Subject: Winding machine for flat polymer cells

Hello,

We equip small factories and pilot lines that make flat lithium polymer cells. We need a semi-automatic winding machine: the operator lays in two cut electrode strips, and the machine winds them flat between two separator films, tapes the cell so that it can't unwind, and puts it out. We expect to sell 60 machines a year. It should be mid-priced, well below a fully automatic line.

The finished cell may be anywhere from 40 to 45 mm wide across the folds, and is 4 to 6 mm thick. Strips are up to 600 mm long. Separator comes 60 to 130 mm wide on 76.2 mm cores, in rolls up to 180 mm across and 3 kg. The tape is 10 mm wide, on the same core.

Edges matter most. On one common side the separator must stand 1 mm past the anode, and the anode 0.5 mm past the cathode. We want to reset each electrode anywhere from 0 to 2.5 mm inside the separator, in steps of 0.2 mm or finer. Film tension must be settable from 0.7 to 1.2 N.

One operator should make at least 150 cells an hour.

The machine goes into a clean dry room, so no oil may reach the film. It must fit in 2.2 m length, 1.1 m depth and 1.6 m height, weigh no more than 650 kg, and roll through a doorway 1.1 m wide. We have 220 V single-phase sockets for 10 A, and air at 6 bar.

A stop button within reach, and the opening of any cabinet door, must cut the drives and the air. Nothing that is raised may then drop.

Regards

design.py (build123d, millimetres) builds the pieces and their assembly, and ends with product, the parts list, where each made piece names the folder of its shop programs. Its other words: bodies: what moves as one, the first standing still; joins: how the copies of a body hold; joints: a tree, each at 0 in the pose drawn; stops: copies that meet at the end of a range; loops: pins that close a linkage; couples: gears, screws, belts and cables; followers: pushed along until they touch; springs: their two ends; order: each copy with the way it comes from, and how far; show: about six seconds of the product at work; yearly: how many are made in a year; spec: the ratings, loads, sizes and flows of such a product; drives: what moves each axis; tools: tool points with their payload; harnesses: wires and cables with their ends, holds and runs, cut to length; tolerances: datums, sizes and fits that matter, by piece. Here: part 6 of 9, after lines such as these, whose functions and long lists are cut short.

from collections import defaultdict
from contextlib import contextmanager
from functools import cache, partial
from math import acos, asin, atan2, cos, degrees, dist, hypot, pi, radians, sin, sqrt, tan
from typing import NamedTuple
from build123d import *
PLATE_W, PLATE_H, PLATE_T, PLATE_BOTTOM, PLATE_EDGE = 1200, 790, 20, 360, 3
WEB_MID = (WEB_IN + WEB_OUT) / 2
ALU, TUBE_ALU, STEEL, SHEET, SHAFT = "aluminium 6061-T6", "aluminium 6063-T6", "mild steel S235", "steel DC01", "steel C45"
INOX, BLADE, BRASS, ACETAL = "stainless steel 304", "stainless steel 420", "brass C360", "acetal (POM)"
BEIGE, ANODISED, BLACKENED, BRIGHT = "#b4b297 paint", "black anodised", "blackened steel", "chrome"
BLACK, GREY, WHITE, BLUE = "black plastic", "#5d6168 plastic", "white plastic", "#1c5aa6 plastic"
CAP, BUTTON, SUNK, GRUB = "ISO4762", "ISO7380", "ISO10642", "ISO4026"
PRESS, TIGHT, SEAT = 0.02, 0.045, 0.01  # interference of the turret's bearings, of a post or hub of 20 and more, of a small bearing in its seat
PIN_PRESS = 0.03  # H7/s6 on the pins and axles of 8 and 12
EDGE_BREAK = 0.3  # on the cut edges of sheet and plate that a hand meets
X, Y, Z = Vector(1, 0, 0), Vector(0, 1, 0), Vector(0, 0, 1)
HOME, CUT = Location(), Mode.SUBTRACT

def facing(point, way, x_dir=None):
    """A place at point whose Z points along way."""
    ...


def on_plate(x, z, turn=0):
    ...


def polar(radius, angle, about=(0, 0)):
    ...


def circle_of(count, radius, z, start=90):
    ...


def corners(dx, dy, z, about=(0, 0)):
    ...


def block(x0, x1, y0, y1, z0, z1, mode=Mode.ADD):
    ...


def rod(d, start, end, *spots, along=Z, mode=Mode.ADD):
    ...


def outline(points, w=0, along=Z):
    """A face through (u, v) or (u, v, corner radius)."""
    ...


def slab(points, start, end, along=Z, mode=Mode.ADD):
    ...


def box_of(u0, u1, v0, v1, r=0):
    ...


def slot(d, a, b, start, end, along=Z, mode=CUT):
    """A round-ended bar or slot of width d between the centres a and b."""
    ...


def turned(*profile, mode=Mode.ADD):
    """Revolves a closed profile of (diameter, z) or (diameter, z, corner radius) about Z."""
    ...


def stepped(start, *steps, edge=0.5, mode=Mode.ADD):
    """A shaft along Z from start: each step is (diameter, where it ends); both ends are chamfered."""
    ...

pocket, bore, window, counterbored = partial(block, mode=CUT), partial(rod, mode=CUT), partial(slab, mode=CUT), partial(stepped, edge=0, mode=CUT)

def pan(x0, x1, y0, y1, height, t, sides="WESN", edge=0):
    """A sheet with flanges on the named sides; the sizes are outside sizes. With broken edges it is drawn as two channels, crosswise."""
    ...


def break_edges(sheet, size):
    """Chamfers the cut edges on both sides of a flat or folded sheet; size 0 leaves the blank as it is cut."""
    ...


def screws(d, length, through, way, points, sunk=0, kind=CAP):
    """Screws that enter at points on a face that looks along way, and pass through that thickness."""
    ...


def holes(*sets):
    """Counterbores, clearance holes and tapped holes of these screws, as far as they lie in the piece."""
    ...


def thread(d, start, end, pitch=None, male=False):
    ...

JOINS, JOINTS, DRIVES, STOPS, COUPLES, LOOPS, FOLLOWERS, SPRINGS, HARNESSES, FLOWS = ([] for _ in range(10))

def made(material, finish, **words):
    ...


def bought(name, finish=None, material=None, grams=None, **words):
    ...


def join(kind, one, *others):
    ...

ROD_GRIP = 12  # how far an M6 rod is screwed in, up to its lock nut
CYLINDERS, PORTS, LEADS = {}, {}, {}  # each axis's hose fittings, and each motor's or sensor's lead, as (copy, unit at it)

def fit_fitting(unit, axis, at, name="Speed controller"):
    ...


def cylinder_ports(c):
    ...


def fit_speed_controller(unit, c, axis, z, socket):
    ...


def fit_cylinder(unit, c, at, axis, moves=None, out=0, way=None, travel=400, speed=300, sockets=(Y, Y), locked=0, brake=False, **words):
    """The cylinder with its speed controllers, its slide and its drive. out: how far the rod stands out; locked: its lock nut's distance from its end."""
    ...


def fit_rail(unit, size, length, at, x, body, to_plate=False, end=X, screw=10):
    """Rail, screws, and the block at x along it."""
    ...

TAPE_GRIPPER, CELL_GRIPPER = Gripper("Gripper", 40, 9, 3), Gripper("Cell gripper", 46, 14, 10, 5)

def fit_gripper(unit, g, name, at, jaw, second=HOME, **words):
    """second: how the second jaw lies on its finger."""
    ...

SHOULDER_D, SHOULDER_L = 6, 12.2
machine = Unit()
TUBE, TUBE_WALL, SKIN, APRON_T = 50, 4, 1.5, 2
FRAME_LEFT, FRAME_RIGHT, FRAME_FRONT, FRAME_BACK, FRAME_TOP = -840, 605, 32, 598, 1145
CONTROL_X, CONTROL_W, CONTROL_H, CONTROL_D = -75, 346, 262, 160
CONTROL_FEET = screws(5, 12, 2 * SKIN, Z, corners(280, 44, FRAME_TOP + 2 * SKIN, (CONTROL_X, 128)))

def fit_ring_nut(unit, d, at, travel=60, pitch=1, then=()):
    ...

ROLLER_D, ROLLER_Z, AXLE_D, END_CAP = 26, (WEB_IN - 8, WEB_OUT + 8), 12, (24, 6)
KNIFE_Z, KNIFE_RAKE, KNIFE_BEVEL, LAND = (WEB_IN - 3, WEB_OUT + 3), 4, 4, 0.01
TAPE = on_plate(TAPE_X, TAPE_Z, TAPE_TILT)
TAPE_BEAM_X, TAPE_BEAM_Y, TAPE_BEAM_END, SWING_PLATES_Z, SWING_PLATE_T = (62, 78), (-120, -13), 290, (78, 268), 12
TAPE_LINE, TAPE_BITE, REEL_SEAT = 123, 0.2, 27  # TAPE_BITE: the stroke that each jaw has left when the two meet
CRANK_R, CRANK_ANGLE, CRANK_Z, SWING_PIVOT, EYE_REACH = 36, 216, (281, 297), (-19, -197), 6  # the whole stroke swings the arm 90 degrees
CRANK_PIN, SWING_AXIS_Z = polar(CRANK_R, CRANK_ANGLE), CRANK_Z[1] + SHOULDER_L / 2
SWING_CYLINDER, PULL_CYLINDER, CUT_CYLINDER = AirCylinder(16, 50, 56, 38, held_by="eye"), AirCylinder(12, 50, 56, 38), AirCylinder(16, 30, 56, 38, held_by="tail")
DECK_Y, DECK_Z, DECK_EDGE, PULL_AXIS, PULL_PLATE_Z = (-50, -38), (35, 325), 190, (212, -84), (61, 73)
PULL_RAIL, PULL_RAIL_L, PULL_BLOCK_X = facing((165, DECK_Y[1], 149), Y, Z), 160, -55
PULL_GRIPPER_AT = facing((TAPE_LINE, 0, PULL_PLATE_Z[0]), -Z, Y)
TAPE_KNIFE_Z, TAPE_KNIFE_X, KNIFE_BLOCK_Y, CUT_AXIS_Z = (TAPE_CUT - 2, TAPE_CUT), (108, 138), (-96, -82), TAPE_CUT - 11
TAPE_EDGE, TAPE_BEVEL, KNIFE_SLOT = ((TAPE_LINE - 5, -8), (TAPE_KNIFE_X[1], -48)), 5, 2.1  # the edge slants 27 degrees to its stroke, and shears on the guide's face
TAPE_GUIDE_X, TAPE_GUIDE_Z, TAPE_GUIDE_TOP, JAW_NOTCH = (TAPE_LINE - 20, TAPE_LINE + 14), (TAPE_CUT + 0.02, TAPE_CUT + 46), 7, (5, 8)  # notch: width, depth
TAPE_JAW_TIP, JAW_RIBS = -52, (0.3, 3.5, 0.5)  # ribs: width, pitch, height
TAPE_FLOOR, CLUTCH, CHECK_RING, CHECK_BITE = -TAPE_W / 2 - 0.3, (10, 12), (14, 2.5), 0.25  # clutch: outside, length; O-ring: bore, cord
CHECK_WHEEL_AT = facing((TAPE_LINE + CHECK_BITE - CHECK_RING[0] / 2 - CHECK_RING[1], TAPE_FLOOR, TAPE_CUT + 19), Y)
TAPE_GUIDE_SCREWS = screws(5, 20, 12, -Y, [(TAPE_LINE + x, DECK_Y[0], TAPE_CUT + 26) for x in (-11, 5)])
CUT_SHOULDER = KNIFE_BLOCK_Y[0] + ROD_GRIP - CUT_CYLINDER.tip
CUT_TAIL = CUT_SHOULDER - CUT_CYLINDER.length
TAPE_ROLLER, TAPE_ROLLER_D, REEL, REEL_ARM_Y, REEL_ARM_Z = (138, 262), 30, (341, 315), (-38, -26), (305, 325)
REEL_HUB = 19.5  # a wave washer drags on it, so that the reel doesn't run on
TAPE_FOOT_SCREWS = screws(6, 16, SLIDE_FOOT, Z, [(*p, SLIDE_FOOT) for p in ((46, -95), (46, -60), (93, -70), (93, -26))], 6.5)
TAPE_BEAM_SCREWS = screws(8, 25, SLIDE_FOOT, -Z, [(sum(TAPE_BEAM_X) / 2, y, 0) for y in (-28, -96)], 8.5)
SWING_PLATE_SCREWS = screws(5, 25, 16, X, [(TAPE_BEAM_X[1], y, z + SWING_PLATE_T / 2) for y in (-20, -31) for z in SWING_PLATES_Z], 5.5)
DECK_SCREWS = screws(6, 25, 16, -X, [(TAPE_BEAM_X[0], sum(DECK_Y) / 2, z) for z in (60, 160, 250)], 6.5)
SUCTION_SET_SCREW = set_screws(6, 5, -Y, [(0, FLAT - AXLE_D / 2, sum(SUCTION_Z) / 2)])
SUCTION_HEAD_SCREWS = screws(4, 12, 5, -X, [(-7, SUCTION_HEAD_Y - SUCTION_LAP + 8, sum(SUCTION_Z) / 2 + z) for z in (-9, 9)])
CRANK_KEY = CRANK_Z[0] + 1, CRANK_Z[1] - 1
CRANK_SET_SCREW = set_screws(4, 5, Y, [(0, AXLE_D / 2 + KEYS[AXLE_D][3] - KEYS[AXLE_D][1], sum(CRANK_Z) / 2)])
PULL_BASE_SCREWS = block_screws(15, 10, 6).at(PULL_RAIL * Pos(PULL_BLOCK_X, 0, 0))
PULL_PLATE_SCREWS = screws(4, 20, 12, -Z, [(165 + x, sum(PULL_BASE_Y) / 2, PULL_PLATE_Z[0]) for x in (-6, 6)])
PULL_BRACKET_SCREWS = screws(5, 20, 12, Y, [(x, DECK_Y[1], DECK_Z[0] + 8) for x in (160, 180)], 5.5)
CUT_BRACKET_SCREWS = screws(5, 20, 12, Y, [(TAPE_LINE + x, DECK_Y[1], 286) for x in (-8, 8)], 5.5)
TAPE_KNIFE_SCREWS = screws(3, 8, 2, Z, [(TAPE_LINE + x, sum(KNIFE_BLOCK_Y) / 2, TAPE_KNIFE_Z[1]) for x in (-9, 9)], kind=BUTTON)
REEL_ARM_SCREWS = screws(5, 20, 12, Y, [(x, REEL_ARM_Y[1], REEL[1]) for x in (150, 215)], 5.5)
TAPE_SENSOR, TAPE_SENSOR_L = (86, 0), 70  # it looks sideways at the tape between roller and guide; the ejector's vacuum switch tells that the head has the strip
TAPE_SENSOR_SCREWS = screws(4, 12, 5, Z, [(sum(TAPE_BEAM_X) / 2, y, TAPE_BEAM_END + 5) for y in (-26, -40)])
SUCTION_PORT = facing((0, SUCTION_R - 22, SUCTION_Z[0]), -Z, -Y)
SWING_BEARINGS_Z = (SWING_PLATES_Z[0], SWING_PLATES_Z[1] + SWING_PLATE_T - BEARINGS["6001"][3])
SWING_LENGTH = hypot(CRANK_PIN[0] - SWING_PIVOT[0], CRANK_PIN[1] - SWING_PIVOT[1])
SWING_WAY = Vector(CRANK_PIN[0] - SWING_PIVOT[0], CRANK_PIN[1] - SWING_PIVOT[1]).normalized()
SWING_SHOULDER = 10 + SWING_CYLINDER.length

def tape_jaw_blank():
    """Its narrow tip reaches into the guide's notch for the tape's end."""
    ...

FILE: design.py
def jaw_flutes():
    (rib, pitch, depth), face = JAW_RIBS, TAPE_GRIPPER.stroke - TAPE_BITE
    return [box_of(face - 2, face + depth, TAPE_JAW_TIP + k * pitch + rib, TAPE_JAW_TIP + (k + 1) * pitch, depth - 0.1) for k in range(2)]


@made(BLADE, "#b8962e paint")
def make_tape_jaw():
    """It meets the tape with two ribs only, 2.3 mm2 in all"""
    with BuildPart() as part:
        add(tape_jaw_blank())
        for flute in jaw_flutes():
            window(flute, -6, 6, X)
    return part.part


@made(BLADE, "stainless steel")
def make_tape_guide():
    """The tape's dry back runs on its wall, whose end is the knife's counter-blade"""
    (x0, x1), (z0, z1), floor = TAPE_GUIDE_X, TAPE_GUIDE_Z, TAPE_FLOOR
    x, _, z = CHECK_WHEEL_AT.position
    with BuildPart() as part:
        block(x0, x1, DECK_Y[1], floor, z0, z1)
        block(TAPE_LINE, x1, floor, TAPE_GUIDE_TOP, z0, z1)
        bore(5, floor - 11, floor, (x, z), along=Y)
        slot(JAW_NOTCH[0], (0, z0 - 5), (0, z0 + JAW_NOTCH[1] - JAW_NOTCH[0] / 2), TAPE_LINE, x1, X)
        holes(TAPE_GUIDE_SCREWS)
    return part.part


@made(INOX, "stainless steel")
def make_check_wheel():
    """Its silicone ring, to which the glue doesn't take, rolls on the tape and presses it to the guide with 2 N.
    It turns one way only: the tape can be drawn on, but can't fall back"""
    d, cord = CHECK_RING
    with BuildPart() as part:
        stepped(0.3, (d + cord, CLUTCH[1] - 0.1), edge=0.3)
        turned(*box_of(d, d + 2 * cord, -TAPE_FLOOR - cord / 2 - 0.05, cord / 2 + 0.05 - TAPE_FLOOR), mode=CUT)
        bore(CLUTCH[0] - SEAT, 0, CLUTCH[1])
    return part.part


@bought("drawn cup roller clutch HF0612, 6 x 10 x 12", "steel", "bearing steel 100Cr6", 3)
def make_roller_clutch():
    with BuildPart() as part:
        stepped(0, CLUTCH)
        bore(SHOULDER_D + 0.01, 0, CLUTCH[1])
    return part.part


@bought("ORING 14x2.5", "#b5482a rubber", "silicone")
def make_check_wheel_tyre():
    with BuildPart() as part:
        Torus(sum(CHECK_RING) / 2, CHECK_RING[1] / 2)
    return part.part


@made(ALU, ANODISED)
def make_puller_bracket():
    x, y = PULL_AXIS
    with BuildPart() as part:
        slab([(150, DECK_Y[0]), (150, DECK_Y[0] - 22, 4), (x, y - 20, 12), (x + 20, y, 12), (DECK_EDGE, DECK_Y[0])], DECK_Z[0], DECK_Z[0] + 16)
        bore(16, DECK_Z[0], DECK_Z[0] + 16, PULL_AXIS)
        holes(PULL_BRACKET_SCREWS)
    return part.part


@made(ALU, ANODISED)
def make_cutter_bracket():
    with BuildPart() as part:
        slab([(DECK_Y[0], 280), (DECK_Y[0], 292), (CUT_TAIL - 14, 292), (CUT_TAIL - 14, CUT_AXIS_Z - 14), (CUT_TAIL, CUT_AXIS_Z - 14), (CUT_TAIL, 280, 5)], TAPE_LINE - 15, TAPE_LINE + 15, X)
        bore(16, CUT_TAIL - 14, CUT_TAIL, (TAPE_LINE, CUT_AXIS_Z), along=Y)
        holes(CUT_BRACKET_SCREWS)
    return part.part


@made(ALU, ANODISED)
def make_cutter_block():
    with BuildPart() as part:
        block(*TAPE_KNIFE_X, *KNIFE_BLOCK_Y, CUT_AXIS_Z - 8, TAPE_KNIFE_Z[0])
        bore(6, *KNIFE_BLOCK_Y, (TAPE_LINE, CUT_AXIS_Z), along=Y)
        holes(TAPE_KNIFE_SCREWS)
    return part.part


@made(BLADE, "stainless steel")
def make_tape_knife():
    (z0, z1), (x0, x1), (point, heel) = TAPE_KNIFE_Z, TAPE_KNIFE_X, TAPE_EDGE
    along = Vector(*point) - Vector(*heel)
    with BuildPart() as part:
        slab([(x0, KNIFE_BLOCK_Y[0]), (x1, KNIFE_BLOCK_Y[0]), heel, point, (x0, point[1])], z0, z1)
        edge = facing(Vector(*heel) - along / 2, Z, along)
        extrude(edge * outline([(0, z1 - LAND), (0, z0), (TAPE_BEVEL, z0)], along=X), 2 * along.length, dir=along.normalized(), mode=CUT)
        holes(TAPE_KNIFE_SCREWS)
    return part.part


@made(INOX, "stainless steel")
def make_tape_roller_stud():
    with BuildPart() as part:
        stepped(0, (8 + PIN_PRESS, 12), (12, 40), (8, 60.2), (6, 60.95), (8, 64))
    return part.part


@made(ACETAL, BLACK)
def make_tape_roller():
    with BuildPart() as part:
        stepped(0, (TAPE_ROLLER_D, 20))
        bore(8.1, 0, 20)
    return part.part


@made(ALU, ANODISED)
def make_reel_arm():
    with BuildPart() as part:
        slab(box_of(92, REEL[0] + 16, *REEL_ARM_Z, 5), *REEL_ARM_Y, Y)
        bore(8, *REEL_ARM_Y, REEL, along=Y)
        holes(REEL_ARM_SCREWS)
    return part.part


@made(INOX, "stainless steel")
def make_reel_pin():
    with BuildPart() as part:
        stepped(0, (8 + PIN_PRESS, 12), (11, REEL_SEAT), (8, REEL_SEAT + 20.2), (6, REEL_SEAT + 20.95), (8, 98))
    return part.part


@made(ACETAL, WHITE)
def make_tape_reel():
    with BuildPart() as part:
        stepped(0, (94, 6), (76.2, 16), (20, REEL_HUB), edge=1)  # for 76.2 cores
        bore(8.1, 0, 20)
    return part.part


@bought("light wave spring 8.4 x 15 x 0.15, 1.5 high when free, 5 N a mm", "steel", "stainless spring steel 301")
def make_wave_washer():
    with BuildPart() as part:
        rod(15, 0, 0.5)
        bore(8.4, 0, 0.5)
    return part.part


@bought("DIN6799 6", "steel")
def make_retaining_clip():
    with BuildPart() as part:
        rod(12, 0, 0.7)
        bore(6, 0, 0.7)
        pocket(-2.6, 2.6, 0, 6, 0, 0.7)
    return part.part

def fit_tape_unit():
    u = machine.sub(TAPE)
    arm, puller, knife = (u.sub(body=b) for b in ("suction arm", "tape puller", "tape knife"))
    with u.aside("tape unit"):
        u.put("Tape beam")
        u.put("Tape foot", way=-Z)
        u.screw(TAPE_BEAM_SCREWS)
        plates = [u.put(name, way=-X) for name in ("Rear swing plate", "Front swing plate")]
        u.screw(SWING_PLATE_SCREWS)
        rings = [u.bearing("6001", Pos(0, 0, z), way, arm.body, "frame", 40) for z, way in zip(SWING_BEARINGS_Z, (-Z, Z))]
        with arm.aside("suction arm", Y):
            arm.put("Suction arm")
            arm.put("Suction head", way=-X)
            arm.screw(SUCTION_HEAD_SCREWS)
            fit_fitting(arm, "suction vacuum", SUCTION_PORT, "Elbow")
        shaft = arm.put("Swing shaft")
        for (inner, outer), plate in zip(rings, plates):
            join("press", inner, shaft)
            join("press", outer, plate)
        arm.screw(SUCTION_SET_SCREW)
        arm.key(AXLE_D, *CRANK_KEY)
        arm.put("Swing crank")
        arm.screw(CRANK_SET_SCREW)
        join("press", u.put("Pivot post", Pos(*SWING_PIVOT, 0)), plates[1])
        case = u.sub(facing((*SWING_PIVOT, SWING_AXIS_Z), SWING_WAY, Z), "swing cylinder")
        with u.aside("swing cylinder"):
            fit_cylinder(case, SWING_CYLINDER, Pos(0, 0, SWING_SHOULDER), "tape swing", speed=150, sockets=(-Z,), locked=ROD_GRIP)
            case.put("Rod eye", Pos(0, 0, SWING_LENGTH), body="tape swing")
        u.put("Shoulder screw", Pos(*SWING_PIVOT, CRANK_Z[1] + SHOULDER_L))
        arm.put("Shoulder screw", Pos(*CRANK_PIN, CRANK_Z[1] + SHOULDER_L))
        fit_speed_controller(case.sub(Pos(0, 0, SWING_SHOULDER)), SWING_CYLINDER, "tape swing", cylinder_ports(SWING_CYLINDER)[1], -Z)
        with u.aside("tape deck", X):
            deck = u.put("Tape deck")
            fit_rail(u, 15, PULL_RAIL_L, PULL_RAIL, PULL_BLOCK_X, puller.body, end=-X, screw=12)
            with puller.aside("tape puller", Y):
                puller.put("Puller base")
                puller.put("Puller plate", way=-Z)
                puller.screw(PULL_PLATE_SCREWS)
                fit_gripper(puller, TAPE_GRIPPER, "tape gripper", PULL_GRIPPER_AT, "Tape jaw")
            puller.screw(PULL_BASE_SCREWS)
            u.put("Puller bracket", way=-Y)
            u.screw(PULL_BRACKET_SCREWS)
            fit_cylinder(u, PULL_CYLINDER, facing((*PULL_AXIS, DECK_Z[0]), Z, -Y), puller.body, sockets=(-Y, -Y), locked=DECK_Z[0] + PULL_CYLINDER.tip - PULL_PLATE_Z[0])
            with u.aside("tape guide", Y):
                u.put("Tape guide")
                with u.sub(CHECK_WHEEL_AT, "check wheel").aside("check wheel") as w:
                    join("press", w.put("Check wheel"), w.put("Roller clutch", Pos(0, 0, (SHOULDER_L - CLUTCH[1]) / 2)))
                    w.put("Check wheel tyre", Pos(0, 0, -TAPE_FLOOR), "opened")
                w.put("Shoulder screw", Pos(0, 0, SHOULDER_L), body="frame")
                w.joint(w.body, "hinge", (0, 0, SHOULDER_L / 2), Z, on="frame")
            u.screw(TAPE_GUIDE_SCREWS)
            with u.aside("tape cutter", -Y):
                u.put("Cutter bracket")
                fit_cylinder(u, CUT_CYLINDER, facing((TAPE_LINE, CUT_SHOULDER, CUT_AXIS_Z), Y, X), knife.body, way=Z, speed=200, locked=ROD_GRIP)
                knife.put("Cutter block", way=Y)
                knife.put("Tape knife", travel=20)
                knife.screw(TAPE_KNIFE_SCREWS)
            u.screw(CUT_BRACKET_SCREWS)
            reel_arm = u.put("Reel arm", way=Y)
            u.screw(REEL_ARM_SCREWS)
            for pin, wheel, (x, z), y, seat, host in (("Tape roller stud", "Tape roller", TAPE_ROLLER, DECK_Y[0], 40, deck), ("Reel pin", "Tape reel", REEL, REEL_ARM_Y[0], REEL_SEAT, reel_arm)):
                w = u.sub(facing((x, y, z), Y))
                join("press", w.put(pin), host)
                w.put(wheel, Pos(0, 0, seat), body=wheel.lower())
                if wheel == "Tape reel":
                    w.put("Wave washer", Pos(0, 0, seat + REEL_HUB))
                w.put("Retaining clip", Pos(0, 0, seat + 20.22), -Y, 15)
                w.joint(wheel.lower(), "hinge", (0, 0, seat + 10), Z)
        u.screw(DECK_SCREWS)
        u.put("Tape sensor tab")
        u.screw(TAPE_SENSOR_SCREWS)
        eye = facing((*TAPE_SENSOR, TAPE_BEAM_END + 20 - TAPE_SENSOR_L), -Z, X)
        LEADS["tape sensor"] = u.put("Tape sensor", eye), u.sub(eye * facing((0, 0, -TAPE_SENSOR_L), -Z))
        fit_ring_nut(u, 12, Pos(*TAPE_SENSOR, TAPE_BEAM_END + 5))
    u.to_plate(TAPE_FOOT_SCREWS, travel=23, then=[-Y * 300])
    u.joint(arm.body, "hinge", (0, 0, WEB_MID), -Z)
    u.joint(case.body, "hinge", (*SWING_PIVOT, SWING_AXIS_Z), Z)
    LOOPS.append({"between": ["tape swing", arm.body], "at": u.point(*CRANK_PIN, SWING_AXIS_Z), "axis": u.way(Z)})


# ================================================================ control box (origin at the foot of its face)
CONTROL = on_plate(CONTROL_X, FRAME_TOP + SKIN) * Pos(0, 0, -PLATE_T - 2)
CONTROL_SHEET = facing((0, 0, 0), -Z)  # the box lies face down: its Y points to the floor
PANEL_W, PANEL_Y, PANEL_T = 313, (20, 248), 2
SCREEN_AT, SCREEN_BEZEL, SCREEN_CUTOUT, SCREEN_GLASS = (-30, 147), (215, 158), (192, 138), (156, 87)  # 7 inch
BUTTONS = {"Red": (-82, 45), "Blue": (-22, 45), "Yellow": (38, 45)}
SELECTOR_AT, STOP_BUTTON_AT, BUZZER_AT = (116, 115), (116, 59), (116, 169)
PANEL_SCREWS = screws(3, 8, PANEL_T, Z, corners(PANEL_W - 12, PANEL_Y[1] - PANEL_Y[0] - 12, PANEL_T, (0, sum(PANEL_Y) / 2)), kind=BUTTON)
COVER_SCREWS = [screws(3, 8, SKIN, X * side, [(side * CONTROL_W / 2, y, 10 - CONTROL_D) for y in (40, CONTROL_H - 40)], kind=BUTTON) for side in (-1, 1)]


@made(SHEET, "#cfcfb4 paint")
def make_control_box(edge=EDGE_BREAK):
    with BuildPart() as part:
        pan(-CONTROL_W / 2, CONTROL_W / 2, -CONTROL_H, 0, CONTROL_D, SKIN, edge=edge)
        window(box_of(12 - PANEL_W / 2, PANEL_W / 2 - 12, 10 - PANEL_Y[1], -8 - PANEL_Y[0], 5), 0, SKIN)
        bore(40, -SKIN, 0, (0, 128 - PLATE_T - 2), along=Y)
        holes(*[s.within(CONTROL_SHEET) for s in (PANEL_SCREWS, *COVER_SCREWS, CONTROL_FEET.within(CONTROL))])
    return part.part


@made(SHEET, "#cfcfb4 paint")
def make_control_box_cover():
    with BuildPart() as part:
        pan(SKIN - CONTROL_W / 2, CONTROL_W / 2 - SKIN, SKIN + 0.3, CONTROL_H - SKIN - 0.3, 18, SKIN)
        holes(*[s.within(Pos(0, 0, -CONTROL_D)) for s in COVER_SCREWS])
    return part.part


@made("aluminium 5052-H32", "#d6d9de paint")
def make_control_panel(edge=EDGE_BREAK):
    with BuildPart() as part:
        slab(box_of(-PANEL_W / 2, PANEL_W / 2, *PANEL_Y, 2), 0, PANEL_T)
        break_edges(part, edge)
        window([p[:2] for p in corners(*SCREEN_CUTOUT, 0, SCREEN_AT)[:2] + corners(*SCREEN_CUTOUT, 0, SCREEN_AT)[:1:-1]], 0, PANEL_T)
        bore(16.2, 0, PANEL_T, *BUTTONS.values())
        bore(22.3, 0, PANEL_T, SELECTOR_AT, STOP_BUTTON_AT, BUZZER_AT)
        holes(PANEL_SCREWS)
    return part.part


def centred(w, h, r=0):
    return box_of(-w / 2, w / 2, -h / 2, h / 2, r)


SCREEN = "touch screen 7 inch, 24 V 8 W"
SCREEN_CLAMPS = [Rot(0, 0, turn) * Pos(x, SCREEN_CUTOUT[0] / 2 - 0.1, 0) for turn in (90, -90) for x in (-45, 45)]


@bought(SCREEN, GREY, "ABS", 650)
def make_touch_screen():
    with BuildPart() as part:
        slab(centred(*SCREEN_BEZEL, 5), 0, 7)
        chamfer(part.edges().group_by(Axis.Z)[-1], 2)
        window(centred(SCREEN_BEZEL[0] - 22, SCREEN_BEZEL[1] - 22, 3), 6, 7)
        window(centred(SCREEN_BEZEL[0] - 26, SCREEN_GLASS[1] + 30, 2), 5.5, 6)  # the step of the front foil
        window(centred(*SCREEN_GLASS), 4, 7)
        slab(centred(SCREEN_CUTOUT[0] - 0.2, SCREEN_CUTOUT[1] - 0.2), -34, 0)
        for at in SCREEN_CLAMPS:
            with Locations(at * Pos(0, -2, -15)):
                Box(12, 4, 6, mode=CUT)
    return part.part


@bought("panel clamp with its M4 screw, for the touch screen", "zinc steel", STEEL)
def make_screen_clamp():
    with BuildPart() as part:
        block(-6, 6, -4, 9, -18, -12)
        rod(4, -PANEL_T - 20, -PANEL_T, (0, 5))
        rod(7, -PANEL_T - 23, -PANEL_T - 20, (0, 5))
    return part.part


@bought(SCREEN, "#2f3642 plastic", "glass", 50)
def make_screen_glass():
    with BuildPart() as part:
        slab(centred(*SCREEN_GLASS), 4, 5)
    return part.part


PUSH_BUTTON, SELECTOR, STOP_BUTTON = "illuminated push button 16, rectangular, 24 V", "selector switch 22, two positions", "emergency stop button 22, two break contacts"


def panel_thread(d):
    return [thread(d, (0, 0, 0), (0, 0, -12), 1, True)]


@bought(PUSH_BUTTON, BLACK, "PA6", 10, threads=panel_thread(16))
def make_button_body():
    with BuildPart() as part:
        slab(centred(25, 19, 1.5), 0, 8)
        stepped(-34, (14, -12), (16, 0), edge=0)
        window(centred(21.1, 15.1, 1), 2, 8)
    return part.part


@cache
def make_button_cap():
    with BuildPart() as part:
        slab(centred(21, 15, 1), 4, 11)
        chamfer(part.edges().group_by(Axis.Z)[-1], 1)
    return part.part


def round_switch():
    with BuildPart() as part:
        stepped(-44, (21, -12), (22, 0), (29, 8), edge=1)
        bore(18.1, -4, 8)
    return part.part


@bought(SELECTOR, BRIGHT, "PA6", 40, threads=panel_thread(22))
def make_selector_body():
    return round_switch()


@bought(SELECTOR, BLACK, "PA6", 6)
def make_selector_knob():
    with BuildPart() as part:
        stepped(-4, (18, 8.2), (26, 12))
        slot(7, polar(9, 135), polar(9, -45), 12, 24, mode=Mode.ADD)
    return part.part


@bought(STOP_BUTTON, BRIGHT, "PA6", 45, threads=panel_thread(22))
def make_stop_button_body():
    return round_switch()


@bought(STOP_BUTTON, "#d3222a plastic", "PA6", 12)
def make_stop_button_head():
    with BuildPart() as part:
        turned((0, 0), (18, 0), (18, 14), (40, 17), (40, 25, 4), (0, 28))
    return part.part


@bought("panel buzzer 22, 24 V", WHITE, "PA6", 25, threads=panel_thread(22))
def make_buzzer():
    with BuildPart() as part:
        stepped(-40, (21, -12), (22, 0), (29, 10), edge=1.5)
        bore(2, 7, 10, (0, 0), *circle_of(6, 6, 0))
    return part.part
